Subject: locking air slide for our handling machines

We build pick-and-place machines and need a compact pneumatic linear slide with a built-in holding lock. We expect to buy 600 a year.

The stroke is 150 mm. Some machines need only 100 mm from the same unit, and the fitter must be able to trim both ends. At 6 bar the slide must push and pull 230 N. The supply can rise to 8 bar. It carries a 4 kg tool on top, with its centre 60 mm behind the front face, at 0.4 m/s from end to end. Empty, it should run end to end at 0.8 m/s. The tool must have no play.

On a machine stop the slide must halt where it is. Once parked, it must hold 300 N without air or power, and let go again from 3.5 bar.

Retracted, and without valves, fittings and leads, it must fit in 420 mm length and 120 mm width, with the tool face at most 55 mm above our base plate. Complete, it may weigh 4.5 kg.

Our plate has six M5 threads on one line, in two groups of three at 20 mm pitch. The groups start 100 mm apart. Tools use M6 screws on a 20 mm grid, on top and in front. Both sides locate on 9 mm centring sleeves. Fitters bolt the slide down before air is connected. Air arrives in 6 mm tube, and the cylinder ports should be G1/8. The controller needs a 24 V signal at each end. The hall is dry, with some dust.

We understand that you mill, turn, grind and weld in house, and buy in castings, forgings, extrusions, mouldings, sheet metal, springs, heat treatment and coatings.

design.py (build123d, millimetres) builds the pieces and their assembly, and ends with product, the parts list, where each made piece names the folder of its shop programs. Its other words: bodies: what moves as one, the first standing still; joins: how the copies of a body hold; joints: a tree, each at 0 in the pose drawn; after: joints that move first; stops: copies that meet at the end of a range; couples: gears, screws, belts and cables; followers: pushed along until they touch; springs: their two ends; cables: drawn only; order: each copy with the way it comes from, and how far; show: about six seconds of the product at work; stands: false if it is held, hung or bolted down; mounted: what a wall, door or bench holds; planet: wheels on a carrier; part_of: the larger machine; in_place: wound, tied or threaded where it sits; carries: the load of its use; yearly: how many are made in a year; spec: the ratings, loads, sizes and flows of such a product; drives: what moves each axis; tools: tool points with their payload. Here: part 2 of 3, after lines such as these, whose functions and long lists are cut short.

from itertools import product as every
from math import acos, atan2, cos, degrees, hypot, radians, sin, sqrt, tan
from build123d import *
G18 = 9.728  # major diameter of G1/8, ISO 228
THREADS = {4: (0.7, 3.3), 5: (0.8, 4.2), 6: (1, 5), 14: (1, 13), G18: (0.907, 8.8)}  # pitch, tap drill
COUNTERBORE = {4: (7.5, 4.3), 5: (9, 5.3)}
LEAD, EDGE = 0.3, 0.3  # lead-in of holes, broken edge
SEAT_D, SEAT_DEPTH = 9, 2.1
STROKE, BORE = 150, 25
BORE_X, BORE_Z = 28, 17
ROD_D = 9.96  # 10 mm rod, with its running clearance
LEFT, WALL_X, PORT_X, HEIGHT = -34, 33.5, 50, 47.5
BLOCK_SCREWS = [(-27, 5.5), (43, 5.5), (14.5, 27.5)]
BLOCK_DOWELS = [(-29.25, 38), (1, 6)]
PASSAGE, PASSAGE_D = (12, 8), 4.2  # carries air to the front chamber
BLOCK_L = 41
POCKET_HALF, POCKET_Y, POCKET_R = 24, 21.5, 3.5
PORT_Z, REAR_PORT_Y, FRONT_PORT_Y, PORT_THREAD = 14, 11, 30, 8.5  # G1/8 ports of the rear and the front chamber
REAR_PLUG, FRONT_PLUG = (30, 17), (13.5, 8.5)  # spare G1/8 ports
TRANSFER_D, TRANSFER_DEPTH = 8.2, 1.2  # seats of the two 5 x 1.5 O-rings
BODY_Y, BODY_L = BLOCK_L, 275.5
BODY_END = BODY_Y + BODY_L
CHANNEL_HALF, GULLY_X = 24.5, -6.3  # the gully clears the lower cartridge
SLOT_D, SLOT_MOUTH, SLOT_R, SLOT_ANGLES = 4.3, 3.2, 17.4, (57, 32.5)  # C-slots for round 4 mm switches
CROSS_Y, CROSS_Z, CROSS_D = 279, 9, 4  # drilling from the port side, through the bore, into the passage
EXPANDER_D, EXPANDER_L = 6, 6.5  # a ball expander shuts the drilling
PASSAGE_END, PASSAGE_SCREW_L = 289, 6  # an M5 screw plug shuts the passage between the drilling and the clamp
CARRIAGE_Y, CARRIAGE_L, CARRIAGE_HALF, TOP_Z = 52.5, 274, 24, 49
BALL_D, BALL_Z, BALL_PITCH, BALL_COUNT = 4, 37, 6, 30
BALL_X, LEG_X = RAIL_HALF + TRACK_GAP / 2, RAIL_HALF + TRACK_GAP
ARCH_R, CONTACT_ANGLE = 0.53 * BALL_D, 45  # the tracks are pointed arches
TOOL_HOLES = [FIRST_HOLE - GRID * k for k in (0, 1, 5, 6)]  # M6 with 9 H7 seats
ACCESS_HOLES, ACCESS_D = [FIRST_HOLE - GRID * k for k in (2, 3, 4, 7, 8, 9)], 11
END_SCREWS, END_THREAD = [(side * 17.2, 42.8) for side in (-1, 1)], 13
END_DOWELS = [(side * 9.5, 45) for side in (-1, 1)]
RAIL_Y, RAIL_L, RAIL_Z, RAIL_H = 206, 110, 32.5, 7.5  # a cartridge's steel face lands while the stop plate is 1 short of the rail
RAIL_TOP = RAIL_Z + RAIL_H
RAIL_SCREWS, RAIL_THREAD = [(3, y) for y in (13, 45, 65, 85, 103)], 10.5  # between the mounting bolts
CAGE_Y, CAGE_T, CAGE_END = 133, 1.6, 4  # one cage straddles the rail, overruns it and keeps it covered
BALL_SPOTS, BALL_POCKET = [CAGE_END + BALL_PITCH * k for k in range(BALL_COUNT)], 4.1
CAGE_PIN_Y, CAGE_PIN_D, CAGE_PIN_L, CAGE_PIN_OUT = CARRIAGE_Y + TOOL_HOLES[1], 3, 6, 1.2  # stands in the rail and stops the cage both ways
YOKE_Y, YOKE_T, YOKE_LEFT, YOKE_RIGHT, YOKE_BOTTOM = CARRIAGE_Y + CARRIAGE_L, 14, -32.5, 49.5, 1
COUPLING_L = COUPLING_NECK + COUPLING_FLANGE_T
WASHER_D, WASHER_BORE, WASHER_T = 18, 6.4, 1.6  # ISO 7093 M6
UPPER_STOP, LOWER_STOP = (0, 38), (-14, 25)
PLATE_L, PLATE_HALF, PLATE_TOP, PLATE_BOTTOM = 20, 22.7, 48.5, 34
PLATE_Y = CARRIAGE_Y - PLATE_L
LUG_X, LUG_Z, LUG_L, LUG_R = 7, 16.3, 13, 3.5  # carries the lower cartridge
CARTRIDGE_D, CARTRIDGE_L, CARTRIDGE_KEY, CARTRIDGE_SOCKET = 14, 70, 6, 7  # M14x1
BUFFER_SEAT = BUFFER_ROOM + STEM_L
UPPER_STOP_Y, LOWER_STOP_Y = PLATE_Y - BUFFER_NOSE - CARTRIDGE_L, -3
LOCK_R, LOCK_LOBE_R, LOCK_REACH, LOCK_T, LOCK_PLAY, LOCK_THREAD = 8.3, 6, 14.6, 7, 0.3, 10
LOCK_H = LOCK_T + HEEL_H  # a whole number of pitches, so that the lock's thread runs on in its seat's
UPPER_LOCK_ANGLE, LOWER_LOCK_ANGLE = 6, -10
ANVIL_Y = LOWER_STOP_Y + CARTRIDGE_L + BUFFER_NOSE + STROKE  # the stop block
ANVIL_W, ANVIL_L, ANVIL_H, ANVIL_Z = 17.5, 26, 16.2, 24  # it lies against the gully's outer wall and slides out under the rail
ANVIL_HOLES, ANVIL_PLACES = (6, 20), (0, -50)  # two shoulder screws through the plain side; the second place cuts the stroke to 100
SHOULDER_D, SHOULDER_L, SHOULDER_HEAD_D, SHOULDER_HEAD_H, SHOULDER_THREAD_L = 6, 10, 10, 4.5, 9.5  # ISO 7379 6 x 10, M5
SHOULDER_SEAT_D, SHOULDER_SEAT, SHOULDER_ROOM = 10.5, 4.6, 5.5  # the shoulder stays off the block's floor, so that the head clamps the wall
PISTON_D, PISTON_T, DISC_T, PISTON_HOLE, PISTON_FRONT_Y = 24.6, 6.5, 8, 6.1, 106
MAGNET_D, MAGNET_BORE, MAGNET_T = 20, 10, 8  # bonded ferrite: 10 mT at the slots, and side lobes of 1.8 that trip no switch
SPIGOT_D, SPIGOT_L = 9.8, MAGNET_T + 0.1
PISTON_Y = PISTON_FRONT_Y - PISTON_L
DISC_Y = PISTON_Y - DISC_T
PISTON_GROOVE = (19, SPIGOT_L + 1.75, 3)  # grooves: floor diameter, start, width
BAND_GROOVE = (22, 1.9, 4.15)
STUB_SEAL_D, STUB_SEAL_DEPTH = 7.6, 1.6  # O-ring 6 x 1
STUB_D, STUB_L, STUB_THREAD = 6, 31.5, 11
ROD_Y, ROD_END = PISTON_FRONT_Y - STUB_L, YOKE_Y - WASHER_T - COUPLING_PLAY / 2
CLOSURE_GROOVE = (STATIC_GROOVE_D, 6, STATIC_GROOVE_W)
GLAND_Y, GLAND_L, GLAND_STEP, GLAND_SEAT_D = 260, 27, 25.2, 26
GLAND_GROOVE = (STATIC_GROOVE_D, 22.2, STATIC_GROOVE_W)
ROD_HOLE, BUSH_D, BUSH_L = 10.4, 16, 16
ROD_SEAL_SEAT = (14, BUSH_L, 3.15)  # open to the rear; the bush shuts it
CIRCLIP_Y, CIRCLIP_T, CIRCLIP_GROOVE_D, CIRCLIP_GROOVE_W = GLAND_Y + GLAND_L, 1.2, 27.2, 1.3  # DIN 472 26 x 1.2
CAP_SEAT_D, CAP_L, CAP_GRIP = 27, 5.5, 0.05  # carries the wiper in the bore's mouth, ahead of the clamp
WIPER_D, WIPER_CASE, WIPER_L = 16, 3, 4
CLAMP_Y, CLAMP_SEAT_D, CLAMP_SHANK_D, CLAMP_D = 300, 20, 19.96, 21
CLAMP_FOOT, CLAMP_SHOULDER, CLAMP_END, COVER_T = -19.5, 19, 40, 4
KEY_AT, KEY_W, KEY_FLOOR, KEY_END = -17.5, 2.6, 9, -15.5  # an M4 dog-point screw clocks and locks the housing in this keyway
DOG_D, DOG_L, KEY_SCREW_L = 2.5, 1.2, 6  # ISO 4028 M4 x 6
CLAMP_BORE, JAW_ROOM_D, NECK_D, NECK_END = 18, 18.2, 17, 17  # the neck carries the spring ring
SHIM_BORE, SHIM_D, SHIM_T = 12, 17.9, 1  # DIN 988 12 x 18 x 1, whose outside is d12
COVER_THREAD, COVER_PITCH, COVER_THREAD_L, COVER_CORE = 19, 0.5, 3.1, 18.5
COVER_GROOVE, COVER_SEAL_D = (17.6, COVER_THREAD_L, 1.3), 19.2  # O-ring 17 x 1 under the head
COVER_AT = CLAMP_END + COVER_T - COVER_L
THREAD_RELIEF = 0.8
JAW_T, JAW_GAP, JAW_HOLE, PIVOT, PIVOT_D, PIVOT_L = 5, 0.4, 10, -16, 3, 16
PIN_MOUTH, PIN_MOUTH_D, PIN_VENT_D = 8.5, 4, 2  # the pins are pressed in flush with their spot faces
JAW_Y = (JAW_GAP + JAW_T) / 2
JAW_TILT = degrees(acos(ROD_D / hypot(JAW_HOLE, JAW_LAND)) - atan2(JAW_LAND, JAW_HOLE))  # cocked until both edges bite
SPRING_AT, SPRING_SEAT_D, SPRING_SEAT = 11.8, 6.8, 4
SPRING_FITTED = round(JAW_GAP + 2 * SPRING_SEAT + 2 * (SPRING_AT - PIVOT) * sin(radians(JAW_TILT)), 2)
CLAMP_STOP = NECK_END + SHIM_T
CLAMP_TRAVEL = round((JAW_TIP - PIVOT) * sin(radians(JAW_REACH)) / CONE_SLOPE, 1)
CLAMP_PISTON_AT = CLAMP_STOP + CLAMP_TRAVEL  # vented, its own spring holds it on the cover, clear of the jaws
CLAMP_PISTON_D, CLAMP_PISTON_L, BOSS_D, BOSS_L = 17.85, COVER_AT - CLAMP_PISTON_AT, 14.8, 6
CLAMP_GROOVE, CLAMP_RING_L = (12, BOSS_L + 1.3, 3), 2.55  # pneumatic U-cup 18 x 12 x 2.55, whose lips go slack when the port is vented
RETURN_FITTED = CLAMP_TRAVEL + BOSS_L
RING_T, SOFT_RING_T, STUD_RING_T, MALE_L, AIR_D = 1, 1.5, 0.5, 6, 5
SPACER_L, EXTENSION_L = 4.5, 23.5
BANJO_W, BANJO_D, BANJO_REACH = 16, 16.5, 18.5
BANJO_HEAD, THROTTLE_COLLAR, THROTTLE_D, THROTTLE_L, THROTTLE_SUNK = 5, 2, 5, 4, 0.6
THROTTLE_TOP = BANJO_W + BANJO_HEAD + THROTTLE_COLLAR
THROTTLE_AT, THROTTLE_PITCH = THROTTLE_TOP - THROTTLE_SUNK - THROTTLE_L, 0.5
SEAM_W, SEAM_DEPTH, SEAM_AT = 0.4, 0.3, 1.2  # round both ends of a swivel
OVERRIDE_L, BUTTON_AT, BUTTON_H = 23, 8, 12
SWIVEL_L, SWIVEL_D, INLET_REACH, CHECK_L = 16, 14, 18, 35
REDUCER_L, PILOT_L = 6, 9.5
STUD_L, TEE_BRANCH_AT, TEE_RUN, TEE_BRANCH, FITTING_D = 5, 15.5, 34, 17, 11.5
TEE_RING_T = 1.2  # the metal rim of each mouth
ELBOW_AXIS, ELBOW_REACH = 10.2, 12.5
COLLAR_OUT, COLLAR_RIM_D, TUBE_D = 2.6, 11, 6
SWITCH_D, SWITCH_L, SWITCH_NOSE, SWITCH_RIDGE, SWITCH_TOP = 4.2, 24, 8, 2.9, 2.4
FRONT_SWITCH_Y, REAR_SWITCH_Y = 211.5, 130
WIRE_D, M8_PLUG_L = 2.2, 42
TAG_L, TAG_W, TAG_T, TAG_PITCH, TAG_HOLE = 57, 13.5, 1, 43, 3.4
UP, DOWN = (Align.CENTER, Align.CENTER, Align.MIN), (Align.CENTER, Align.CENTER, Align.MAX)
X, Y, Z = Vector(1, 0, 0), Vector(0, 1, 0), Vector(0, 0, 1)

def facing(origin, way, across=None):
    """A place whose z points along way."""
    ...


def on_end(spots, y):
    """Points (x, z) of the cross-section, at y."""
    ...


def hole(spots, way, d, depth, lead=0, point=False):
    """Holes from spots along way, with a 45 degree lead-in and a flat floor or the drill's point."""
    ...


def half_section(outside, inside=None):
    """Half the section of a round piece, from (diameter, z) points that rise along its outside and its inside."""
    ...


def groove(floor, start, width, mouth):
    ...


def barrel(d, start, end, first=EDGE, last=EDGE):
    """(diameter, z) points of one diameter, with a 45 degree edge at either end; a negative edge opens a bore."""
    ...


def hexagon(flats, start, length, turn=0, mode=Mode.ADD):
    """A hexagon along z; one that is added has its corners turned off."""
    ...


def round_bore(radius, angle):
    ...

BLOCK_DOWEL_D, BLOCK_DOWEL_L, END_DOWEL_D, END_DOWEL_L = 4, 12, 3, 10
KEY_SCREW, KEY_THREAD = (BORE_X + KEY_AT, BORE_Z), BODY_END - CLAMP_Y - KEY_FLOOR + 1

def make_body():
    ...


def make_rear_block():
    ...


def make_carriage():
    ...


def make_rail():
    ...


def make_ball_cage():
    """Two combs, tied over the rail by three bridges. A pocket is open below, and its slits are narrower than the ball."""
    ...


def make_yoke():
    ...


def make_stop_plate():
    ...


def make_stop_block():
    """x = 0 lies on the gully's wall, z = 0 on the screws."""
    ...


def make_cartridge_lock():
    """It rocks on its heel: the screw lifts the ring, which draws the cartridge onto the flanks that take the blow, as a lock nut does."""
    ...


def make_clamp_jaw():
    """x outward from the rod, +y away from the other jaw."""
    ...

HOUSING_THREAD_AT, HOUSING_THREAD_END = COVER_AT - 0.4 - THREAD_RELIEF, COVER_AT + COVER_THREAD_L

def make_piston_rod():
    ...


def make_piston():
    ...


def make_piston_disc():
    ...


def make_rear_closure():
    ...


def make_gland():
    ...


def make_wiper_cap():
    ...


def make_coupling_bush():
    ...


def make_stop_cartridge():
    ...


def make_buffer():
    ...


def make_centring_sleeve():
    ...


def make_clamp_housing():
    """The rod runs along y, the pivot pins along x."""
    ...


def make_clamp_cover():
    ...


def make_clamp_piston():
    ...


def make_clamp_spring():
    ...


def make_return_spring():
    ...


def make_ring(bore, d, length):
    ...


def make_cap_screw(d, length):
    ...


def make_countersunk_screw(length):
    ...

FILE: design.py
def make_set_screw(d, length):
    with BuildPart() as screw:
        revolve(half_section(barrel(d, -length, 0, min(0.12 * d, 0.6), 0)), Axis.Z)
        hexagon(d / 2, -0.39 * length, length, mode=Mode.SUBTRACT)
    return screw.part


def make_dog_screw():
    """ISO 4028 M4."""
    with BuildPart() as screw:
        revolve(half_section(barrel(DOG_D, -KEY_SCREW_L, DOG_L - KEY_SCREW_L, 0.1, 0) + barrel(4, DOG_L - KEY_SCREW_L, 0, 0.5)), Axis.Z)
        hexagon(2, -2.5, 3, mode=Mode.SUBTRACT)
    return screw.part


def make_shoulder_screw():
    """ISO 7379; z = 0 is the end of the shoulder."""
    neck, relief, top = 2.4, SHOULDER_L - 2, SHOULDER_L + SHOULDER_HEAD_H
    shank = barrel(5, -SHOULDER_THREAD_L, -neck, 0.5, 0) + barrel(3.86, -neck, 0, 0, 0) + barrel(SHOULDER_D, 0, relief, 0.2, 0) + barrel(5.64, relief, SHOULDER_L, 0, 0)
    with BuildPart() as screw:
        revolve(half_section(shank + barrel(SHOULDER_HEAD_D, SHOULDER_L, top, 0, 0.4)), Axis.Z)
        hexagon(3, top - 2.4, 3, mode=Mode.SUBTRACT)
    return screw.part


def make_expander():
    """Sealing plug as set: the ball has spread the ribbed sleeve into the bore."""
    ball_d = EXPANDER_D - 1
    with BuildPart() as plug:
        revolve(half_section(barrel(EXPANDER_D + 0.04, -EXPANDER_L, 0, 0.4, 0.1)), Axis.Z)
        hole([(0, 0, 0)], -Z, ball_d - 0.4, ball_d / 2)
        with Locations((0, 0, -ball_d / 2 - 0.3)):
            Sphere(ball_d / 2)
    return plug.part


def make_lock_nut():
    with BuildPart() as nut:
        hexagon(10, 0, 5.2)
        revolve(half_section([(9.4, 5.2), (9.4, 6.3), (8, 7)]), Axis.Z)
        hole([(0, 0, 0)], Z, STUB_D, 7)
    return nut.part


def make_dowel(d, length):
    with BuildPart() as dowel:
        revolve(half_section(barrel(d, 0, length, d / 10, d / 10)), Axis.Z)
    return dowel.part


def make_spring_pin():
    with BuildPart() as pin:
        revolve(half_section(barrel(CAGE_PIN_D, 0, CAGE_PIN_L, 0.2, 0.2)), Axis.Z)
        hole([(0, 0, 0)], Z, CAGE_PIN_D - 1.2, CAGE_PIN_L)
        Box(0.3, CAGE_PIN_D, CAGE_PIN_L, align=(Align.CENTER, Align.MAX, Align.MIN), mode=Mode.SUBTRACT)
    return pin.part


def make_ball():
    with BuildPart() as ball:
        Sphere(BALL_D / 2)
    return ball.part


def make_o_ring(bore, cord):
    with BuildPart() as ring:
        Torus((bore + cord) / 2, cord / 2)
    return ring.part


def make_piston_seal():
    """Double-acting, with a lip toward each chamber."""
    floor, lip = PISTON_GROOVE[0] - 0.4, BORE + 0.5
    with BuildPart() as seal:
        revolve(half_section([(BORE - 1.4, -1.3), (lip, -1), (BORE - 0.8, 0), (lip, 1), (BORE - 1.4, 1.3)], barrel(floor, -1.3, 1.3, -0.8, -0.8)), Axis.Z)
    return seal.part


def make_rod_seal():
    """The lips open toward -z."""
    inner, outer, height = ROD_D - 0.3, ROD_SEAL_SEAT[0] + 0.3, 2.8
    middle = (inner + outer) / 2
    with BuildPart() as seal:
        revolve(half_section([(middle, height / 2), (middle + 1, 0), (outer, 0.3), (outer - 0.5, height)], [(middle - 1, 0), (inner, 0.3), (inner + 0.6, height)]), Axis.Z)
    return seal.part


def make_clamp_ring():
    """A U-cup; the lips open toward +z."""
    floor, height = CLAMP_GROOVE[0], CLAMP_RING_L
    inner, outer = floor - 0.4, CLAMP_BORE + 0.6
    middle = (inner + outer) / 2
    with BuildPart() as seal:
        revolve(half_section([(outer - 1.2, 0), (outer, height - 0.3), (outer - 1.2, height), (middle + 1, height / 2)], [(floor, 0), (inner, height - 0.3), (inner + 1.2, height), (middle - 1, height / 2)]), Axis.Z)
    return seal.part


def make_wiper():
    """Rubber over a steel ring; the lip points toward +z."""
    with BuildPart() as wiper:
        revolve(half_section([*barrel(WIPER_D + 0.2, 0, WIPER_CASE, 0.4, 0), (13, WIPER_CASE), (10.6, WIPER_L)], [(11.5, 0), (11.5, 2), (ROD_D - 0.3, WIPER_L)]), Axis.Z)
    return wiper.part


def make_split_ring(bore, d, length, gap):
    """Wear band."""
    with BuildPart() as ring:
        revolve(half_section(barrel(d, 0, length, 0.2, 0.2)), Axis.Z)
        hole([(0, 0, 0)], Z, bore, length)
        Box(gap, d, length, align=(Align.CENTER, Align.MAX, Align.MIN), mode=Mode.SUBTRACT)
    return ring.part


def make_circlip():
    outer, width, gap, lug = CIRCLIP_GROOVE_D / 2, 2.8, 5.3, 2.35
    with BuildPart() as ring:
        with BuildSketch():
            Circle(outer)
            with Locations((0, -0.2 * width)):
                Circle(outer - 0.8 * width, mode=Mode.SUBTRACT)
            with PolarLocations(outer - lug - 0.1, 2, -90 - 26, 4 * 26):
                Circle(lug)
                Circle(1, mode=Mode.SUBTRACT)
            Rectangle(gap, 2 * outer, align=(Align.CENTER, Align.MAX), mode=Mode.SUBTRACT)
        extrude(amount=CIRCLIP_T)
    return ring.part


def make_port_plug():
    """DIN 908 G1/8."""
    with BuildPart() as plug:
        revolve(half_section(barrel(G18, -8, 0, 0.6, 0) + barrel(14, 0, 3, 0, 0.5)), Axis.Z)
        hexagon(5, -2, 5, mode=Mode.SUBTRACT)
    return plug.part


# ================================================================ bought valves and fittings: each seats on z = 0, its thread points to -z
def stud(d, length, bore):
    revolve(half_section(barrel(d, -length, 0, 0.5, 0), barrel(bore, -length, 0, 0, 0)), Axis.Z)


def seams(d, length):
    for at in SEAM_AT, length - SEAM_AT - SEAM_W:
        groove(d - 2 * SEAM_DEPTH, at, SEAM_W, d + 1)


def make_port_extension():
    with BuildPart() as extension:
        revolve(half_section(barrel(17, 0, EXTENSION_L - 7, last=0)), Axis.Z)
        hexagon(17, EXTENSION_L - 7, 7, 15)
        stud(G18, SPACER_L + SOFT_RING_T + MALE_L, AIR_D)
        hole([(0, 0, 0)], Z, AIR_D, EXTENSION_L)
        hole([(0, 0, EXTENSION_L)], -Z, G18, PORT_THREAD)
    return extension.part


def make_banjo():
    """The outlet points along +x."""
    with BuildPart() as banjo:
        revolve(half_section(barrel(BANJO_D, 0, BANJO_W, 0.5, 0.5)), Axis.Z)
        seams(BANJO_D, BANJO_W)
        with Locations(facing((0, 0, BANJO_W / 2), X, Z)):
            Box(BANJO_W - 1, 14.5, BANJO_D / 2, align=UP)
            Cylinder(7.2, BANJO_REACH, align=UP)
        Box(3 * BANJO_REACH, 14.5, 3 * BANJO_W, mode=Mode.INTERSECT)
        hole([(0, 0, 0)], Z, 10, BANJO_W)
        hole([(0, 0, BANJO_W / 2)], X, AIR_D, BANJO_REACH)
        hole([(BANJO_REACH, 0, BANJO_W / 2)], -X, G18, PORT_THREAD)
    return banjo.part


def make_banjo_bolt():
    """Holds the throttle and its bypass, which lets air in freely; drawn open."""
    with BuildPart() as bolt:
        Cylinder(4.95, BANJO_W, align=UP)
        hexagon(14, BANJO_W, BANJO_HEAD)
        revolve(half_section(barrel(9.5, THROTTLE_TOP - THROTTLE_COLLAR, THROTTLE_TOP, 0, 1)), Axis.Z)
        stud(G18, MALE_L + RING_T, AIR_D)
        hole([(0, 0, 0)], Z, AIR_D, BANJO_W - 3)
        hole([(-BANJO_D, 0, BANJO_W / 2)], X, AIR_D - 0.5, 2 * BANJO_D)
        hole([(0, 0, THROTTLE_TOP)], -Z, THROTTLE_D, THROTTLE_SUNK + THROTTLE_L + 1.5, LEAD)
    return bolt.part


def make_throttle_screw():
    top = THROTTLE_AT + THROTTLE_L
    with BuildPart() as screw:
        revolve(half_section(barrel(THROTTLE_D, THROTTLE_AT, top)), Axis.Z)
        with Locations((0, 0, top)):
            Box(THROTTLE_D, 0.8, 1.2, align=DOWN, mode=Mode.SUBTRACT)
    return screw.part


def make_override():
    """Manual exhaust valve; its button points along +x."""
    with BuildPart() as valve:
        hexagon(14, 0, OVERRIDE_L, 30)
        with Locations(facing((0, 0, BUTTON_AT), X)):
            Cylinder(4, BUTTON_H, align=UP)
        stud(G18, MALE_L + RING_T, AIR_D)
        hole([(0, 0, 0)], Z, AIR_D, OVERRIDE_L)
        hole([(0, 0, OVERRIDE_L)], -Z, G18, PORT_THREAD)
        hole([(BUTTON_H, 0, BUTTON_AT)], -X, 5, 4)
        hole([(BUTTON_H - 3, 0, BUTTON_AT)], -X, 6, 1)
    return valve.part


def make_override_button():
    with BuildPart() as button:
        with Locations(facing((BUTTON_H - 4, 0, BUTTON_AT), X)):
            Cylinder(2.45, 3.6, align=UP)
            Cylinder(2.95, 1, align=UP)
    return button.part


def make_check_valve():
    """Piloted check valve, drawn open; the pilot port is on top."""
    with BuildPart() as valve:
        revolve(half_section(barrel(9.9, 0, SWIVEL_L, 0, 0) + barrel(SWIVEL_D, SWIVEL_L, SWIVEL_L + 1, 0.2, 0.2) + barrel(11.5, SWIVEL_L + 1, CHECK_L, 0, 0.8)), Axis.Z)
        hexagon(13, SWIVEL_L + 1, 4.5)
        stud(G18, MALE_L + RING_T, AIR_D)
        hole([(0, 0, 0)], Z, AIR_D, SWIVEL_L - 3)
        hole([(-SWIVEL_D, 0, SWIVEL_L / 2)], X, 4, 2 * SWIVEL_D)
        hole([(0, 0, CHECK_L)], -Z, 5, 6)
        hole([(0, -SWIVEL_D / 2, SWIVEL_L + 2.5)], Y, 1, 2.5)  # vents the pilot piston
    return valve.part


def make_check_swivel():
    with BuildPart() as swivel:
        revolve(half_section(barrel(SWIVEL_D, 0, SWIVEL_L)), Axis.Z)
        seams(SWIVEL_D, SWIVEL_L)
        with Locations(facing((0, 0, SWIVEL_L / 2), X)):
            Cylinder(6.5, INLET_REACH, align=UP)
        chamfer(swivel.edges().sort_by(Axis.X)[-1], 1)
        with Locations((0, 0, SWIVEL_L / 2)):  # a rib along each side of the inlet
            Box(INLET_REACH - 2, SWIVEL_D + 0.4, 2, align=(Align.MIN, Align.CENTER, Align.CENTER))
        hole([(0, 0, 0)], Z, 10, SWIVEL_L)
        hole([(0, 0, SWIVEL_L / 2)], X, 4, INLET_REACH)
        hole([(INLET_REACH, 0, SWIVEL_L / 2)], -X, 5, 6)
    return swivel.part


def make_pilot_nipple():
    with BuildPart() as nipple:
        hexagon(8, 0, REDUCER_L - 1.5)
        Cylinder(3.7, REDUCER_L, align=UP)
        stud(5, 4, 2.5)
        hole([(0, 0, 0)], Z, 2.5, REDUCER_L)
        hole([(0, 0, REDUCER_L)], -Z, 5, 5)
    return nipple.part


def tube_socket(mouth, way, depth):
    hole([mouth], way, TUBE_D + 0.1, depth)
    hole([mouth], way, 8, 4)
    hole([Vector(mouth) + 2 * way], way, 8.8, 2)  # catches the collar's bead


def make_pilot_fitting():
    with BuildPart() as fitting:
        hexagon(10, 0, 5)
        revolve(half_section(barrel(9.9, 1, PILOT_L, 0)), Axis.Z)
        stud(5, 4, 2.5)
        hole([(0, 0, 0)], Z, 2.5, PILOT_L)
        tube_socket((0, 0, PILOT_L), -Z, PILOT_L - 1)
    return fitting.part


def make_release_collar():
    """z = 0 is the mouth of its fitting."""
    with BuildPart() as collar:
        revolve(half_section(barrel(8.7, -3, -2, 0.3, 0) + barrel(7.9, -2, 1, 0, 0) + barrel(COLLAR_RIM_D, 1, COLLAR_OUT, 0.2, 0.5), barrel(TUBE_D + 0.1, -3, COLLAR_OUT, 0, -0.4)), Axis.Z)
    return collar.part


def make_fitting_stud():
    with BuildPart() as fitting:
        hexagon(8, 0, STUD_L)
        revolve(half_section(barrel(4.5, STUD_L, STUD_L + 1.5, 0, 0) + barrel(5.3, STUD_L + 1.5, STUD_L + 2.5, 0)), Axis.Z)  # the body swivels on this bead
        stud(5, 4, 2.5)
        hole([(0, 0, 0)], Z, 2.5, STUD_L + 2.5)
    return fitting.part


def stud_socket():
    hole([(0, 0, STUD_L)], Z, 4.55, 2.5)
    hole([(0, 0, STUD_L + 1.5)], Z, 5.35, 1)


def make_tee():
    """The run goes on along z, the branch along +x."""
    with BuildPart() as tee:
        revolve(half_section(barrel(FITTING_D - 0.5, STUD_L, TEE_BRANCH_AT - 5, 1.5, 0.8) + barrel(8.9, TEE_BRANCH_AT - 4, TEE_BRANCH_AT + 4, 0, 0) + barrel(FITTING_D, TEE_BRANCH_AT + 5, TEE_RUN, 1)), Axis.Z)
        add(revolve(half_section(barrel(8.5, 0, 5, 0, 0) + barrel(FITTING_D, 6, TEE_BRANCH, 1)), Axis.Z, mode=Mode.PRIVATE).moved(facing((0, 0, TEE_BRANCH_AT), X)))
        stud_socket()
        hole([(0, 0, STUD_L)], Z, 3.5, TEE_RUN)
        hole([(0, 0, TEE_BRANCH_AT)], X, 3, TEE_BRANCH)
        tube_socket((0, 0, TEE_RUN), -Z, 11)
        tube_socket((TEE_BRANCH, 0, TEE_BRANCH_AT), -X, 11)
        hole([(0, 0, TEE_RUN)], -Z, FITTING_D + 1, TEE_RING_T)
        hole([(TEE_BRANCH, 0, TEE_BRANCH_AT)], -X, FITTING_D + 1, TEE_RING_T)
    return tee.part


def make_tee_ring():
    """z = 0 is the mouth."""
    with BuildPart() as ring:
        revolve(half_section(barrel(FITTING_D, -TEE_RING_T, 0, 0), barrel(8, -TEE_RING_T, 0, 0, 0)), Axis.Z)
    return ring.part


def make_elbow():
    with BuildPart() as elbow:
        revolve(half_section(barrel(7.6, STUD_L, ELBOW_AXIS, last=0)), Axis.Z)
        add(revolve(half_section(barrel(9.8, -4, ELBOW_REACH, 2)), Axis.Z, mode=Mode.PRIVATE).moved(facing((0, 0, ELBOW_AXIS), X)))
        stud_socket()
        hole([(0, 0, STUD_L)], Z, 2.5, ELBOW_AXIS - STUD_L + 1)
        hole([(-1.5, 0, ELBOW_AXIS)], X, 3, ELBOW_REACH)
        tube_socket((ELBOW_REACH, 0, ELBOW_AXIS), -X, 9.5)
    return elbow.part


# ================================================================ switches, plugs and markers
def switch_bar(start, length):
    with BuildSketch(Plane.XZ.offset(-start), mode=Mode.PRIVATE) as section:
        Circle(SWITCH_D / 2)
        Rectangle(SWITCH_RIDGE, SWITCH_TOP, align=(Align.CENTER, Align.MIN))
    extrude(section.sketch, length, dir=Y)


def make_switch():
    """The lead leaves at y = 0; +z points out of the slot."""
    with BuildPart() as switch:
        switch_bar(0, SWITCH_L)
        with Locations((0, SWITCH_L / 2, SWITCH_TOP)):  # window of the indicator light
            Box(1.6, 3, 0.6, mode=Mode.SUBTRACT)
    return switch.part


def make_switch_nose():
    with BuildPart() as nose:
        switch_bar(SWITCH_L, SWITCH_NOSE)
        hole([(0, SWITCH_L + SWITCH_NOSE / 2, SWITCH_TOP)], -Z, 2, 2 * SWITCH_D)
    return nose.part


def make_m8_plug():
    """The lead enters at z = 0."""
    ribs = [point for k in range(6) for point in barrel(7 + 0.3 * k, 8 + 2.2 * k, 9.5 + 2.2 * k, 0.3, 0.3)]
    with BuildPart() as plug:
        revolve(half_section([(4, 0), (6.4, 7.5), *ribs, *barrel(8.8, 21.2, 30, 0.3, 0.3), *barrel(6.5, 30, 32, 0, 0), *barrel(7.5, 32, 33, 0, 0), *barrel(6.5, 33, M8_PLUG_L, 0, 0.2)]), Axis.Z)
        hole([(0, 0, M8_PLUG_L)], -Z, 5.4, 6)
        with Locations((0, 0, M8_PLUG_L - 6)), PolarLocations(1.7, 3):
            Cylinder(0.5, 5, align=UP)
    return plug.part


def make_m8_nut():
    with BuildPart() as nut:
        revolve(half_section(barrel(9.4, 30, 36) + barrel(8, 36, M8_PLUG_L - 1, 0, 0.5)), Axis.Z)
        with Locations((0, 0, 30)), PolarLocations(4.75, 24):  # knurl
            Box(0.5, 0.5, 6, rotation=(0, 0, 45), align=UP, mode=Mode.SUBTRACT)
        hole([(0, 0, 0)], Z, 6.6, M8_PLUG_L)
        hole([(0, 0, 32)], Z, 7.6, 1.1)  # captive on the plug's bead
    return nut.part


def make_tag():
    """The tied hole is at the origin."""
    with BuildPart() as tag:
        with BuildSketch():
            with Locations((TAG_PITCH / 2, 0)):
                SlotOverall(TAG_L, TAG_W)
            with Locations((0, 0), (TAG_PITCH, 0)):
                Circle(TAG_HOLE / 2, mode=Mode.SUBTRACT)
        extrude(amount=TAG_T / 2, both=True)
    return tag.part


def make_tag_boss():
    with BuildPart() as boss:
        revolve(half_section([(11, TAG_T / 2), (11, 1), (8, 1.6)], [(TAG_HOLE, TAG_T / 2), (TAG_HOLE + 1, 1.6)]), Axis.Z)
    return boss.part


def make_cable_tie(bundle, tail):
    """Round a bundle along z; the head is at +x, and the tail leaves it that way."""
    with BuildPart() as tie:
        Cylinder(bundle / 2 + 0.8, 2.4)
        with Locations((bundle / 2, 0, 0)):
            Box(3.6, 4.2, 4.2, align=(Align.MIN, Align.CENTER, Align.CENTER))
            Box(3.6 + tail, 0.8, 2.4, align=(Align.MIN, Align.CENTER, Align.CENTER))
        Cylinder(bundle / 2, 5, mode=Mode.SUBTRACT)
    return tie.part


def make_flag_label():
    """Round a lead along z; the flag hangs toward +x."""
    with BuildPart() as label:
        Cylinder(WIRE_D / 2 + 0.3, 12)
        Box(23, 0.3, 12, align=(Align.MIN, Align.CENTER, Align.CENTER))
        Cylinder(WIRE_D / 2, 12, mode=Mode.SUBTRACT)
    return label.part


# ================================================================ places
def on_rod(y):
    return facing((BORE_X, y, BORE_Z), Y, X)


def on_clamp(out):
    return facing((BORE_X + out, CLAMP_Y, BORE_Z), X, Z)


def in_groove(y, spec):
    """The middle of a groove of the piece that starts at y."""
    return y + spec[1] + spec[2] / 2


def jaw_place(side):
    return Pos(BORE_X + PIVOT, CLAMP_Y + side * JAW_Y, BORE_Z) * Rot(Z=side * JAW_TILT) * Rot(X=90 - 90 * side) * Pos(X=-PIVOT)


def lock_place(stop, y, angle):
    return Pos(stop[0], y, stop[1]) * Rot(Y=-angle)


def switch_place(y, angle, turn):
    x, z = round_bore(SLOT_R, angle)
    return Pos(x, y, z) * Rot(Y=90 - angle) * Rot(Z=turn)


class Stack:
    """Banjo elbow, manual exhaust valve, piloted check valve and tee of one main port."""

    def __init__(self, x, y, rise, button, inlet):
        self.ring = facing((x, y, PORT_Z), X, (0, cos(radians(rise)), sin(radians(rise))))
        self.banjo = self.ring * Pos(Z=RING_T)
        outlet = self.banjo * facing((BANJO_REACH, 0, BANJO_W / 2), X, Z)
        self.rings = [self.ring, outlet, outlet * Pos(Z=RING_T + OVERRIDE_L)]
        self.override = outlet * Pos(Z=RING_T) * Rot(Z=-button)
        self.check = outlet * Pos(Z=2 * RING_T + OVERRIDE_L) * Rot(Z=-inlet)
        self.nipple = self.check * Pos(Z=CHECK_L + STUD_RING_T)
        self.pilot = self.nipple * Pos(Z=REDUCER_L + STUD_RING_T)
        self.tee = self.check * facing((INLET_REACH + STUD_RING_T, 0, SWIVEL_L / 2), X, Z)
        self.mouths = [self.tee * Pos(Z=TEE_RUN), self.tee * facing((TEE_BRANCH, 0, TEE_BRANCH_AT), X)]


EXTENSION_X = PORT_X + SPACER_L + SOFT_RING_T
STACKS = [Stack(PORT_X, FRONT_PORT_Y, 13.5, 100, 16), Stack(EXTENSION_X + EXTENSION_L, REAR_PORT_Y, 4, 150, -9)]
ELBOW = on_clamp(CLAMP_END + COVER_T + STUD_RING_T)
SWITCHES = [switch_place(FRONT_SWITCH_Y, SLOT_ANGLES[0], 0), switch_place(REAR_SWITCH_Y, SLOT_ANGLES[1], 180)]
M8_PLUGS = [facing((130, 55, 28), (38, 15, -8)), facing((121, 60, 27), (34, 21, -7))]
LOOP_TIE = facing((36, 164, 64), (-1, -6, 8), (0, 9, 5))
FLAGS = [facing((30, 143, 80), (-2, -9, 5), (9, -12, -20)), facing((34, 143, 81.5), (-2, -9, 5), (18, -9, -15))]
TAGS = [facing((127.5, 57, 34.5), Z, (-4, 43, 0)), facing((105.5, 40.5, 32), (14, 0, 41), (41, -6, -14))]
TIE_D, TIE_R = 1.5, 5  # strap and loop of the ties that hang the tags on the leads
TAG_TIES = [TAGS[0] * facing((-TIE_R, 0, 0), Y, X), TAGS[1] * facing((0, TIE_R, 0), X, -Y)]


def run(*stations):
    """Cable points on the frame: a place gives its own direction, a plain point takes that of its neighbours."""
    spots = [s.position if isinstance(s, Location) else Vector(s) for s in stations]
    ways = [Plane(s).z_dir if isinstance(s, Location) else ((spots[k + 1] - spots[k]).normalized() + (spots[k] - spots[k - 1]).normalized()).normalized() for k, s in enumerate(stations)]
    return [["frame", list(spot), list(way)] for spot, way in zip(spots, ways)]


def tie_loop(place):
    return run(*[place * Rot(Z=angle) * facing((TIE_R, 0, 0), Y) for angle in range(0, 361, 60)])


FRONT_LEAD = run(SWITCHES[0] * Rot(X=90), (39, 193, 34), (39.5, 182, 40), (38, 173, 51), LOOP_TIE * Pos(Y=1.15), FLAGS[0], (30, 121, 94), (33, 98, 102), (44, 69, 106), (57, 42, 100), (68, 31, 85), (82, 32, 62), (96, 39, 42),
                 facing((106, 44, 34), (9, 4, -4)), (117, 49.5, 31), M8_PLUGS[0])
REAR_LEAD = run(SWITCHES[1] * Rot(X=90), (45, 146, 28), (46, 158, 33), (44.5, 168, 44), (41, 169, 55), LOOP_TIE * Pos(Y=-1.15), FLAGS[1], (30, 123, 91), (32, 101, 99), (43, 73, 103), (58, 46, 97), (69, 37, 83), (82, 36, 62), (96, 42, 42),
                facing((105.5, 46.5, 34.5), (8, 5, -5)), M8_PLUGS[1])


if __name__ == "__main__":
    ball, jaw, sleeve = make_ball(), make_clamp_jaw(), make_centring_sleeve()
    cartridge, buffer, lock = make_stop_cartridge(), make_buffer(), make_cartridge_lock()
    collar, flat_ring, fitting_stud = make_release_collar(), make_ring(10, 13.5, RING_T), make_fitting_stud()
    stops = [facing((x, y, z), Y, X) for (x, z), y in ((UPPER_STOP, UPPER_STOP_Y), (LOWER_STOP, LOWER_STOP_Y))]
    locks = [lock_place(UPPER_STOP, 0, UPPER_LOCK_ANGLE), lock_place(LOWER_STOP, CARRIAGE_Y - LUG_L - LOCK_H, LOWER_LOCK_ANGLE)]
    head_seat = COUNTERBORE[5][1]
    assembly = Compound(children=[
        Pos(Y=BODY_Y) * make_body(),  # Body-1
        Location() * make_rear_block(),  # Rear block-1
        *[facing(spot, -Y) * make_cap_screw(5, 45) for spot in on_end(BLOCK_SCREWS, head_seat)],  # Block screw
        *[facing(spot, Y) * make_dowel(BLOCK_DOWEL_D, BLOCK_DOWEL_L) for spot in on_end(BLOCK_DOWELS, BODY_Y - BLOCK_DOWEL_L / 2)],  # Block dowel
        *[facing(spot, Y) * make_o_ring(5, 1.5) for spot in on_end([(BORE_X, BORE_Z), PASSAGE], BLOCK_L - TRANSFER_DEPTH / 2)],  # Transfer ring
        *[facing(spot, -Y) * flat_ring for spot in on_end([REAR_PLUG, FRONT_PLUG], 0)],  # Plug ring
        *[facing(spot, -Y) * make_port_plug() for spot in on_end([REAR_PLUG, FRONT_PLUG], -RING_T)],  # Port plug
        facing((PORT_X, CROSS_Y, CROSS_Z), X) * make_expander(),  # Passage plug-1
        facing((PASSAGE[0], PASSAGE_END, PASSAGE[1]), Y) * make_set_screw(5, PASSAGE_SCREW_L),  # Passage screw-1
        on_rod(BODY_Y) * make_rear_closure(),  # Rear closure-1
        on_rod(GLAND_Y) * make_gland(),  # Gland-1
        *[on_rod(y) * make_o_ring(21.5, 2) for y in (in_groove(BODY_Y, CLOSURE_GROOVE), in_groove(GLAND_Y, GLAND_GROOVE))],  # Bore ring
        on_rod(GLAND_Y) * make_ring(10, BUSH_D, BUSH_L),  # Rod bush-1
        on_rod(in_groove(GLAND_Y, ROD_SEAL_SEAT) - 1.4) * make_rod_seal(),  # Rod seal-1
        on_rod(BODY_END - CAP_L) * make_wiper_cap(),  # Wiper cap-1
        on_rod(BODY_END - WIPER_L) * make_wiper(),  # Wiper-1
        on_rod(CIRCLIP_Y) * make_circlip(),  # Circlip-1
        on_rod(ROD_Y) * make_piston_rod(),  # Piston rod-1
        on_rod(PISTON_Y) * make_piston(),  # Piston-1
        on_rod(DISC_Y) * make_piston_disc(),  # Piston disc-1

        on_rod(PISTON_Y + SPIGOT_L - MAGNET_T) * make_ring(MAGNET_BORE, MAGNET_D, MAGNET_T),  # Magnet-1
        on_rod(in_groove(PISTON_Y, PISTON_GROOVE)) * make_piston_seal(),  # Piston seal-1
        on_rod(in_groove(DISC_Y, BAND_GROOVE) - 2) * make_split_ring(BAND_GROOVE[0], BORE - 0.06, 4, 1.5),  # Wear band-1
        on_rod(PISTON_FRONT_Y - STUB_SEAL_DEPTH / 2) * make_o_ring(6, 1),  # Rod ring-1
        on_rod(DISC_Y) * Rot(X=180) * make_lock_nut(),  # Piston nut-1
        on_clamp(0) * make_clamp_housing(),  # Clamp housing-1
        *[jaw_place(side) * jaw for side in (1, -1)],  # Clamp jaw
        *[Pos(BORE_X + PIVOT, CLAMP_Y + side * JAW_Y, BORE_Z + PIN_MOUTH - PIVOT_L) * make_dowel(PIVOT_D, PIVOT_L) for side in (1, -1)],  # Jaw pin
        facing((BORE_X + SPRING_AT, CLAMP_Y - SPRING_FITTED / 2, BORE_Z), Y) * make_clamp_spring(),  # Clamp spring-1
        on_clamp(NECK_END) * make_ring(SHIM_BORE, SHIM_D, SHIM_T),  # Spring ring-1
        on_clamp(CLAMP_STOP) * make_return_spring(),  # Return spring-1
        on_clamp(CLAMP_PISTON_AT) * make_clamp_piston(),  # Clamp piston-1
        on_clamp(COVER_AT) * make_clamp_cover(),  # Clamp cover-1
        on_clamp(CLAMP_PISTON_AT + CLAMP_GROOVE[1]) * make_clamp_ring(),  # Clamp ring-1
        on_clamp(in_groove(COVER_AT, COVER_GROOVE)) * make_o_ring(17, 1),  # Cover ring-1
        facing((KEY_SCREW[0], CLAMP_Y + KEY_FLOOR + KEY_SCREW_L, KEY_SCREW[1]), Y) * make_dog_screw(),  # Clamp screw-1
        Pos(Y=RAIL_Y) * make_rail(),  # Rail-1
        *[Pos(x, RAIL_Y + y, RAIL_TOP - COUNTERBORE[4][1]) * make_cap_screw(4, 12) for x, y in RAIL_SCREWS],  # Rail screw
        Pos(0, CAGE_PIN_Y, RAIL_TOP + CAGE_PIN_OUT - CAGE_PIN_L) * make_spring_pin(),  # Cage pin-1
        Pos(Y=CAGE_Y) * make_ball_cage(),  # Ball cage-1
        *[Pos(side * BALL_X, CAGE_Y + y, BALL_Z) * ball for side in (1, -1) for y in BALL_SPOTS[::-1]],  # Ball
        Pos(Y=CARRIAGE_Y) * make_carriage(),  # Carriage-1
        *[facing(spot, Y) * make_dowel(END_DOWEL_D, END_DOWEL_L) for y in (CARRIAGE_Y, YOKE_Y) for spot in on_end(END_DOWELS, y - END_DOWEL_L / 2)],  # Carriage dowel
        Pos(Y=YOKE_Y) * make_yoke(),  # Yoke-1
        *[facing(spot, Y) * make_cap_screw(5, 20) for spot in on_end(END_SCREWS, YOKE_Y + YOKE_T - head_seat)],  # Yoke screw
        on_rod(ROD_END) * make_ring(WASHER_BORE, WASHER_D, WASHER_T),  # Thrust washer-1
        on_rod(ROD_END + WASHER_T) * make_coupling_bush(),  # Coupling bush-1
        on_rod(ROD_END + WASHER_T + COUPLING_L) * make_countersunk_screw(25),  # Coupling screw-1
        Pos(Y=PLATE_Y) * make_stop_plate(),  # Stop plate-1
        *[facing(spot, -Y) * make_cap_screw(5, 25) for spot in on_end(END_SCREWS, PLATE_Y + head_seat)],  # Plate screw
        *[place * cartridge for place in stops],  # Stop cartridge
        *[place * Pos(Z=CARTRIDGE_L - BUFFER_SEAT) * buffer for place in stops],  # Buffer
        *[place * lock for place in locks],  # Cartridge lock
        *[place * facing((LOCK_REACH, COUNTERBORE[4][1], 0), -Y) * make_cap_screw(4, 12) for place in locks],  # Lock screw
        Pos(-CHANNEL_HALF, ANVIL_Y, ANVIL_Z) * make_stop_block(),  # Stop block-1
        *[facing((LEFT + SHOULDER_SEAT + SHOULDER_L, ANVIL_Y + y, ANVIL_Z), -X) * make_shoulder_screw() for y in ANVIL_HOLES],  # Stop screw
        *[Pos(0, CARRIAGE_Y + y, TOP_Z - SEAT_DEPTH) * sleeve for y in TOOL_HOLES[::2]],  # Centring sleeve
        ELBOW * fitting_stud,  # Elbow stud-1
        ELBOW * make_elbow(),  # Elbow-1
        ELBOW * facing((ELBOW_REACH, 0, ELBOW_AXIS), X) * collar,  # Elbow collar-1
        facing((PORT_X, REAR_PORT_Y, PORT_Z), X) * flat_ring,  # Plug ring-3
        facing((PORT_X + RING_T, REAR_PORT_Y, PORT_Z), X) * make_ring(10, 16, SPACER_L - RING_T),  # Extension spacer-1
        facing((PORT_X + SPACER_L, REAR_PORT_Y, PORT_Z), X) * make_ring(10, 16.6, SOFT_RING_T),  # Extension ring-1
        facing((EXTENSION_X, REAR_PORT_Y, PORT_Z), X, Y) * make_port_extension(),  # Port extension-1
        *[place * flat_ring for stack in STACKS for place in stack.rings],  # Valve ring
        *[stack.banjo * make_banjo() for stack in STACKS],  # Banjo
        *[stack.banjo * make_banjo_bolt() for stack in STACKS],  # Banjo bolt
        *[stack.banjo * make_throttle_screw() for stack in STACKS],  # Throttle screw
        *[stack.override * make_override() for stack in STACKS],  # Exhaust valve
        *[stack.override * make_override_button() for stack in STACKS],  # Exhaust button
        *[stack.check * make_check_valve() for stack in STACKS],  # Check valve
        *[stack.check * make_check_swivel() for stack in STACKS],  # Check swivel
        *[stack.nipple * make_pilot_nipple() for stack in STACKS],  # Pilot nipple
        *[stack.pilot * make_pilot_fitting() for stack in STACKS],  # Pilot fitting
        *[stack.pilot * Pos(Z=PILOT_L) * collar for stack in STACKS],  # Pilot collar
        *[place * Pos(Z=-STUD_RING_T) * make_ring(5.1, 7.8, STUD_RING_T) for place in (*[p for stack in STACKS for p in (stack.nipple, stack.pilot, stack.tee)], ELBOW)],  # Stud ring
        *[stack.tee * fitting_stud for stack in STACKS],  # Tee stud
        *[stack.tee * make_tee() for stack in STACKS],  # Tee
        *[place * make_tee_ring() for stack in STACKS for place in stack.mouths],  # Tee ring
        *[place * collar for stack in STACKS for place in stack.mouths],  # Tee collar
        *[place * make_switch() for place in SWITCHES],  # Switch
        *[place * make_switch_nose() for place in SWITCHES],  # Switch nose
        *[place * Pos(0, SWITCH_L + SWITCH_NOSE / 2, 2) * make_set_screw(2, 4) for place in SWITCHES],  # Switch screw
        *[place * make_m8_plug() for place in M8_PLUGS],  # M8 plug
        *[place * make_m8_nut() for place in M8_PLUGS],  # M8 nut
        *[place * make_flag_label() for place in FLAGS],  # Flag label
        LOOP_TIE * make_cable_tie(4.6, 6),  # Cable tie-1
        *[place * make_tag() for place in TAGS],  # Tag
        TAGS[1] * make_tag_boss(),  # Tag boss-1
    ])


def copies(name, first, last=None):
    """Copies first to last of a piece, or the first so many."""
    return [f"{name}-{k}" for k in (range(first, last + 1) if last else range(1, first + 1))]


def put(names, way, travel=60):
    return {"put": [names] if isinstance(names, str) else names, "from": list(way), "travel": travel}


def thread(male, d, start, end, pitch=None):
    """A thread along z between two heights, or between two points."""
    start, end = [(0, 0, v) if isinstance(v, (int, float)) else v for v in (start, end)]
    return {"male": male, "d": d, "pitch": pitch or THREADS[d][0], "from": list(start), "to": list(end)}


def made(name, material, finish, **more):
    return {name: {"folder": name.lower().replace(" ", "_"), "material": material, "finish": finish, **more}}


def unit(bought, material, finish, grams, *threads, **more):
    return {"bought": bought, "material": material, "finish": finish, "grams": grams, **({"threads": list(threads)} if threads else {}), **more}


def axis_of(place):
    return Plane(place).z_dir


def stack_steps(n, stack):
    up = axis_of(stack.check)
    rings = copies("Valve ring", 3 * n - 2, 3 * n)
    return [
        {"group": f"stack {n}", "steps": [
            {"put": [f"Banjo-{n}", f"Banjo bolt-{n}", f"Throttle screw-{n}"]},
            put(rings[1], up),
            put([f"Exhaust valve-{n}", f"Exhaust button-{n}"], up),
            put(rings[2], up),
            put([f"Check valve-{n}", f"Check swivel-{n}"], up),
            put(f"Stud ring-{3 * n - 2}", up),
            put(f"Pilot nipple-{n}", up),
            put(f"Stud ring-{3 * n - 1}", up),
            put([f"Pilot fitting-{n}", f"Pilot collar-{n}"], up),
            put(f"Stud ring-{3 * n}", axis_of(stack.tee)),
            put([f"Tee stud-{n}", f"Tee-{n}", *copies("Tee ring", 2 * n - 1, 2 * n), *copies("Tee collar", 2 * n - 1, 2 * n)], axis_of(stack.tee)),
            put(rings[0], -X),
        ]},
        put(f"@stack {n}", X, 30),
    ]


ROWS, MIDDLE_BALL = [(1, "right", 1), (2, "left", -1)], BALL_COUNT // 2
BALL_SPIN = degrees(1 / (BALL_D * cos(radians(CONTACT_ANGLE))))  # degrees a millimetre of stroke, rolling on the arches' flanks


def row(n):
    return copies("Ball", (n - 1) * BALL_COUNT + 1, n * BALL_COUNT)


def rolling(n):
    return row(n)[MIDDLE_BALL]


ALLOY, ANODISED = "aluminium 6061-T6", "anodised aluminium"
MALE_G18, MALE_M5 = thread(True, G18, -RING_T, -MALE_L - RING_T), thread(True, 5, -STUD_RING_T, -4)
ELBOW_UNIT, TEE_UNIT, PILOT_UNIT = [f"push-in mini {kind} M5, 6 mm tube, 10 bar" for kind in ("elbow", "run tee", "straight fitting")]
BANJO_UNIT, EXHAUST_UNIT, CHECK_UNIT = "one-way flow control valve G1/8, banjo, throttles the exhaust, slotted screw, 10 bar", "manual exhaust valve G1/8, 10 bar", "piloted check valve G1/8, M5 inlet and pilot, 10 bar"
SWITCH_UNIT, PLUG_UNIT, TAG_UNIT = "magnetic proximity switch for C-slot, sensing at its tip, 2.8 mT, PNP, 24 V 100 mA", "moulded cable plug M8 A, 3 pins, 60 V 3 A", "cable marker tag 57 x 13.5"
BLUE, BLACK = "#1478dc plastic", "black plastic"

product = {
    "name": "Pneumatic mini slide, 25 mm bore, 150 mm stroke, with rod clamp",
    "yearly": 600,
    "pieces": {
        **made("Body", "aluminium 6063-T6", ANODISED),
        **made("Rear block", ALLOY, ANODISED, threads=[thread(False, CARTRIDGE_D, *[on_end([UPPER_STOP], y)[0] for y in (LOCK_H, POCKET_Y)])]),
        **made("Yoke", ALLOY, ANODISED),
        **made("Carriage", "case-hardening steel 16MnCr5", "#7d7672 steel"),
        **made("Rail", "case-hardening steel 16MnCr5", "steel"),
        **made("Ball cage", "acetal (POM)", "white plastic"),
        **made("Stop plate", "alloy steel 42CrMo4", "#756a5e steel", threads=[thread(False, CARTRIDGE_D, *[on_end([LOWER_STOP], y)[0] for y in (PLATE_L - LUG_L, PLATE_L)])]),
        **made("Stop block", "alloy steel 42CrMo4", "#756a5e steel"),
        **made("Stop cartridge", "stainless steel 303", "stainless steel", threads=[thread(True, CARTRIDGE_D, 0, CARTRIDGE_L)]),
        **made("Buffer", "TPU", "black rubber"),
        **made("Cartridge lock", "alloy steel 42CrMo4", "nickel", threads=[thread(False, CARTRIDGE_D, (0, 0, 0), (0, LOCK_T, 0))]),
        **made("Piston rod", "stainless steel 303", "stainless steel"),
        **made("Piston", ALLOY, "aluminium"),
        **made("Piston disc", ALLOY, "aluminium"),
        **made("Gland", ALLOY, "aluminium"),
        **made("Wiper cap", ALLOY, "aluminium"),
        **made("Rear closure", ALLOY, "aluminium"),
        **made("Coupling bush", "stainless steel 303", "stainless steel"),
        **made("Centring sleeve", "stainless steel 303", "stainless steel"),
        **made("Clamp housing", ALLOY, ANODISED, threads=[thread(False, COVER_THREAD, HOUSING_THREAD_AT + THREAD_RELIEF, HOUSING_THREAD_END, COVER_PITCH)]),
        **made("Clamp cover", ALLOY, ANODISED, threads=[thread(True, COVER_THREAD, 0, COVER_THREAD_L, COVER_PITCH)]),
        **made("Clamp jaw", "brass C360", "brass"),
        **made("Clamp piston", "acetal (POM)", "white plastic"),
        **made("Clamp spring", "spring steel", "steel"),
        **made("Return spring", "spring steel", "steel"),
        "Block screw": {"bought": "ISO4762 M5x45", "finish": "zinc steel"},
        "Yoke screw": {"bought": "ISO4762 M5x20", "finish": "zinc steel"},
        "Plate screw": {"bought": "ISO4762 M5x25", "finish": "zinc steel"},
        "Stop screw": unit("shoulder screw 6 x 10, M5, ISO 7379, 12.9", "alloy steel 12.9", "blackened steel", 5.9, thread(True, 5, -2.4, -SHOULDER_THREAD_L)),
        "Clamp screw": unit("set screw with dog point ISO 4028 M4 x 6, 45H", "alloy steel 45H", "blackened steel", 0.4, thread(True, 4, 0, DOG_L - KEY_SCREW_L)),
        "Passage screw": {"bought": "ISO4026 M5x6", "finish": "zinc steel"},
        "Rail screw": {"bought": "ISO4762 M4x12", "finish": "zinc steel"},
        "Lock screw": {"bought": "ISO4762 M4x12", "finish": "zinc steel"},
        "Coupling screw": {"bought": "ISO10642 M6x25", "finish": "zinc steel"},
        "Piston nut": {"bought": "ISO7040 M6"},
        "Block dowel": {"bought": "ISO2338 4x12"},
        "Carriage dowel": {"bought": "ISO2338 3x10"},
        "Ball": {"bought": "BALL 4"},
        "Transfer ring": {"bought": "ORING 5x1.5"},
        "Bore ring": {"bought": "ORING 21.5x2"},
        "Rod ring": {"bought": "ORING 6x1"},
        "Clamp ring": unit("pneumatic piston seal 18 x 12 x 2.55, single-acting U-cup, NBR", "rubber NBR", "black rubber", 0.3),
        "Cover ring": {"bought": "ORING 17x1"},
        "Spring ring": unit("shim ring 12 x 18 x 1, steel, DIN 988", "steel strip, cold rolled", "steel", 1.11),
        "Jaw pin": unit("hardened dowel pin 3 m6 x 16, steel, ISO 8734", "hardened steel, 60 HRC", "ground steel", 0.89),
        "Cage pin": unit("slotted spring pin ISO 8752 3 x 6, heavy duty, 6.32 kN", "spring steel", "oiled spring steel", 0.2, flexible=True),
        "Circlip": unit("bore circlip DIN 472 26 x 1.2, groove 27.2 x 1.3", "spring steel", "blackened spring steel", 1.6, flexible=True),
        "Thrust washer": unit("large or penny washer ISO7093 M6, 18 x 1.6, zinc steel", "mild steel", "zinc steel", 2.8),
        "Rod bush": unit("dry-running plastic plain bush 10 x 16 x 16, ISO 2795", "acetal (POM)", "grey plastic", 2.8),
        "Magnet": unit("ring magnet 20 x 10 x 8, magnetised along, plastic-bonded ferrite, 0.25 T", "bonded ferrite magnet", "dark grey plastic", 6.8),
        # The three running seals are hydrogenated NBR
        "Piston seal": unit("pneumatic piston seal 25 x 19 x 2.6, double-acting, HNBR", "rubber NBR", "black rubber", 0.6),
        "Rod seal": unit("pneumatic rod seal 10 x 14 x 2.8, HNBR", "rubber NBR", "black rubber", 0.2),
        "Wiper": unit("press-in rod wiper 10 x 16 x 3/4, HNBR on a steel ring", "rubber NBR", "black rubber", 1),
        "Wear band": unit("split piston guide ring 25 x 22 x 4", "acetal (POM)", "white plastic", 0.6, flexible=True),
        "Passage plug": unit("ball expander sealing plug 6 x 6.5, stainless, 100 bar", "stainless steel", "stainless steel", 1.2),
        "Port plug": unit("screw plug DIN908 G1/8, steel, hexagon socket 5", "mild steel S235", "zinc steel", 7.1, thread(True, G18, -RING_T, -8)),
        "Plug ring": unit("flat sealing ring DIN 7603 10 x 13.5 x 1, aluminium", "aluminium, soft", "aluminium", 0.2),
        "Valve ring": unit("flat sealing ring DIN 7603 10 x 13.5 x 1, aluminium", "aluminium, soft", "aluminium", 0.2),
        "Stud ring": unit("flat sealing ring M5, 5.1 x 7.8 x 0.5, polyamide", "PA6", BLACK, 0.02),
        "Extension spacer": unit("spacer ring 10 x 16 x 3.5", "brass", "nickel", 3.6),
        "Extension ring": unit("flat sealing ring G1/8, 10 x 16.6 x 1.5, polyamide", "PA6", BLACK, 0.2),
        "Port extension": unit("port extension G1/8, male to female, 10 bar", "brass", "nickel", 42, thread(True, G18, -SPACER_L - SOFT_RING_T, -SPACER_L - SOFT_RING_T - MALE_L), thread(False, G18, EXTENSION_L - PORT_THREAD, EXTENSION_L)),
        "Banjo": unit(BANJO_UNIT, "zinc", "nickel", 21, thread(False, G18, (BANJO_REACH - PORT_THREAD, 0, BANJO_W / 2), (BANJO_REACH, 0, BANJO_W / 2))),
        "Banjo bolt": unit(BANJO_UNIT, "brass", "nickel", 17, MALE_G18, thread(False, THROTTLE_D, THROTTLE_AT - 1.5, THROTTLE_TOP, THROTTLE_PITCH)),
        "Throttle screw": unit(BANJO_UNIT, "brass", "brass", 0.7, thread(True, THROTTLE_D, THROTTLE_AT, THROTTLE_AT + THROTTLE_L, THROTTLE_PITCH)),
        "Exhaust valve": unit(EXHAUST_UNIT, "aluminium", ANODISED, 14, MALE_G18, thread(False, G18, OVERRIDE_L - PORT_THREAD, OVERRIDE_L)),
        "Exhaust button": unit(EXHAUST_UNIT, "pom", BLUE, 0.1),
        "Check valve": unit(CHECK_UNIT, "aluminium", ANODISED, 12, MALE_G18, thread(False, 5, CHECK_L - 6, CHECK_L)),
        "Check swivel": unit(CHECK_UNIT, "zinc", "zinc", 15, thread(False, 5, (INLET_REACH - 6, 0, SWIVEL_L / 2), (INLET_REACH, 0, SWIVEL_L / 2))),
        "Pilot nipple": unit("extension nipple M5, male to female", "brass", "nickel", 2.4, MALE_M5, thread(False, 5, REDUCER_L - 5, REDUCER_L)),
        "Pilot fitting": unit(PILOT_UNIT, "brass", "nickel", 4.4, MALE_M5),
        "Pilot collar": unit(PILOT_UNIT, "pom", BLUE, 0.3),
        "Tee stud": unit(TEE_UNIT, "brass", "nickel", 2.6, MALE_M5),
        "Tee": unit(TEE_UNIT, "pbt", BLACK, 4),
        "Tee ring": unit(TEE_UNIT, "brass", "nickel", 0.5),
        "Tee collar": unit(TEE_UNIT, "pom", BLUE, 0.3),
        "Elbow stud": unit(ELBOW_UNIT, "brass", "nickel", 2.6, MALE_M5),
        "Elbow": unit(ELBOW_UNIT, "pbt", BLACK, 2),
        "Elbow collar": unit(ELBOW_UNIT, "pom", BLUE, 0.3),
        "Switch": unit(SWITCH_UNIT, "pa66", BLACK, 0.7),
        "Switch nose": unit(SWITCH_UNIT, "stainless steel", "stainless steel", 0.8, thread(False, 2, *[(0, SWITCH_L + SWITCH_NOSE / 2, z) for z in (-1.8, SWITCH_TOP)], 0.4)),
        "Switch screw": {"bought": "ISO4026 M2x4", "finish": "zinc steel"},
        "M8 plug": unit(PLUG_UNIT, "pa66", BLACK, 2.6),
        "M8 nut": unit(PLUG_UNIT, "brass", "nickel", 2.2),
        "Flag label": unit("self-adhesive cable flag label 12 x 23", "PET", "white plastic", 0.1, flexible=True),
        "Cable tie": unit("cable tie 2.5 x 100, nylon, 80 N", "pa66", BLACK, 0.2, flexible=True),
        "Tag": unit(TAG_UNIT, "PVC", "white plastic", 1),
        "Tag boss": unit(TAG_UNIT, "PVC", BLACK, 0.1),
    },
    "bodies": {
        "frame": ["Body-1"],
        "carriage": ["Carriage-1", "Yoke-1", "Stop plate-1", "Piston rod-1", "Piston-1", "Piston disc-1", "Magnet-1", "Piston seal-1", "Wear band-1", "Rod ring-1", "Piston nut-1",
                     "Thrust washer-1", "Coupling bush-1", "Coupling screw-1", "Stop cartridge-2", "Buffer-2", "Cartridge lock-2", "Lock screw-2",
                     *copies("Carriage dowel", 4), *copies("Yoke screw", 2), *copies("Plate screw", 2), *copies("Centring sleeve", 2)],
        "cage": ["Ball cage-1", *[name for n in (1, 2) for name in row(n) if name != rolling(n)]],
        **{f"{hand} ball": [rolling(n)] for n, hand, side in ROWS},
        "clamp piston": ["Clamp piston-1", "Clamp ring-1"],
        "front jaw": ["Clamp jaw-1"],
        "rear jaw": ["Clamp jaw-2"],
    },
    # The coupling, stop, plate and clamp screws go in with thread locker and the passage screw with thread sealant, which no join lists
    "joins": [
        *[[name, "Body-1", "press"] for name in (*copies("Block dowel", 2), "Passage plug-1", "Wiper cap-1")],
        *[[pin, "Carriage-1", "press"] for pin in copies("Carriage dowel", 4)],
        *[[pin, "Clamp housing-1", "press"] for pin in copies("Jaw pin", 2)],
        *[[f"Buffer-{n}", f"Stop cartridge-{n}", "press"] for n in (1, 2)],
        *[[name, "Carriage-1", "rests"] for name in copies("Centring sleeve", 2)],
        ["Wiper-1", "Wiper cap-1", "press"],
        ["Cage pin-1", "Rail-1", "press"],
        ["Rod bush-1", "Gland-1", "press"],  # sold oversize and drawn as fitted, like the spring pin
    ],
    "joints": [
        # The stroke is as the two cartridges are set; screwing them in or out moves its ends, which has no joint of its own
        {"name": "slide", "type": "slide", "on": "frame", "moves": "carriage", "at": [BORE_X, PISTON_FRONT_Y, BORE_Z], "axis": [0, 1, 0], "range": [0, STROKE], "after": {"clamp": CLAMP_TRAVEL}},
        {"name": "cage", "type": "slide", "on": "frame", "moves": "cage", "at": [0, RAIL_Y + RAIL_L / 2, BALL_Z], "axis": [0, 1, 0], "range": [0, STROKE / 2]},
        *[{"name": f"{hand} ball", "type": "hinge", "on": "cage", "moves": f"{hand} ball", "at": [side * BALL_X, CAGE_Y + BALL_SPOTS[-1 - MIDDLE_BALL], BALL_Z], "axis": [0, 0, side]} for n, hand, side in ROWS],
        {"name": "clamp", "type": "slide", "on": "frame", "moves": "clamp piston", "at": [BORE_X + CLAMP_PISTON_AT + BOSS_L, CLAMP_Y, BORE_Z], "axis": [-1, 0, 0], "range": [0, CLAMP_TRAVEL]},
        *[{"name": name, "type": "hinge", "on": "frame", "moves": name, "at": [BORE_X + PIVOT, CLAMP_Y + side * JAW_Y, BORE_Z], "axis": [0, 0, -side], "range": [0, JAW_TILT]} for name, side in (("front jaw", 1), ("rear jaw", -1))],
    ],
    "stops": [
        {"joint": "slide", "at": 0, "between": ["Stop plate-1", "Buffer-1"]},
        {"joint": "slide", "at": STROKE, "between": ["Buffer-2", "Stop block-1"]},
        {"joint": "clamp", "at": 0, "between": ["Clamp piston-1", "Clamp cover-1"]},
        {"joint": "clamp", "at": CLAMP_TRAVEL, "between": ["Clamp piston-1", "Spring ring-1"]},
    ],
    "couples": [
        {"follows": "cage", "drive": "slide", "ratio": 0.5, "between": [rolling(1), "Rail-1"], "friction": True, "planet": True},
        *[{"follows": f"{hand} ball", "drive": "slide", "ratio": BALL_SPIN, "between": [rolling(n), "Carriage-1"], "friction": True, "planet": True} for n, hand, side in ROWS],
    ],
    "followers": [{"joint": name, "between": [f"Clamp jaw-{n}", "Clamp piston-1"], "toward": -1} for n, name in ((1, "front jaw"), (2, "rear jaw"))],
    "springs": [
        {"copy": "Clamp spring-1", "from": ["rear jaw", [BORE_X + SPRING_AT, CLAMP_Y - SPRING_FITTED / 2, BORE_Z]], "to": ["front jaw", [BORE_X + SPRING_AT, CLAMP_Y + SPRING_FITTED / 2, BORE_Z]]},
        {"copy": "Return spring-1", "from": ["frame", [BORE_X + CLAMP_STOP, CLAMP_Y, BORE_Z]], "to": ["clamp piston", [BORE_X + CLAMP_STOP + RETURN_FITTED, CLAMP_Y, BORE_Z]]},
    ],
    "drives": [
        {"joint": "slide", "by": ["Body-1", "Piston-1"], "rated": 247, "peak": 330, "speed": 800, "brake": True},  # return stroke at 6 and 8 bar, 295 and 393 N outward; the clamp holds 350 N at rest
        {"joint": "clamp", "by": ["Clamp housing-1", "Clamp piston-1"], "rated": 76, "peak": 203, "speed": 290},  # at 3 and 8 bar; it takes 65 N to open
    ],
    # The two throttle screws set the speed: 0.4 m/s with 4 kg, which puts 0.45 J on the buffers, or 0.8 m/s empty, which puts 0.51 J on them
    "tools": [{"on": "Carriage-1", "at": [0, CARRIAGE_Y + ACCESS_HOLES[0], TOP_Z], "payload_kg": 4}],
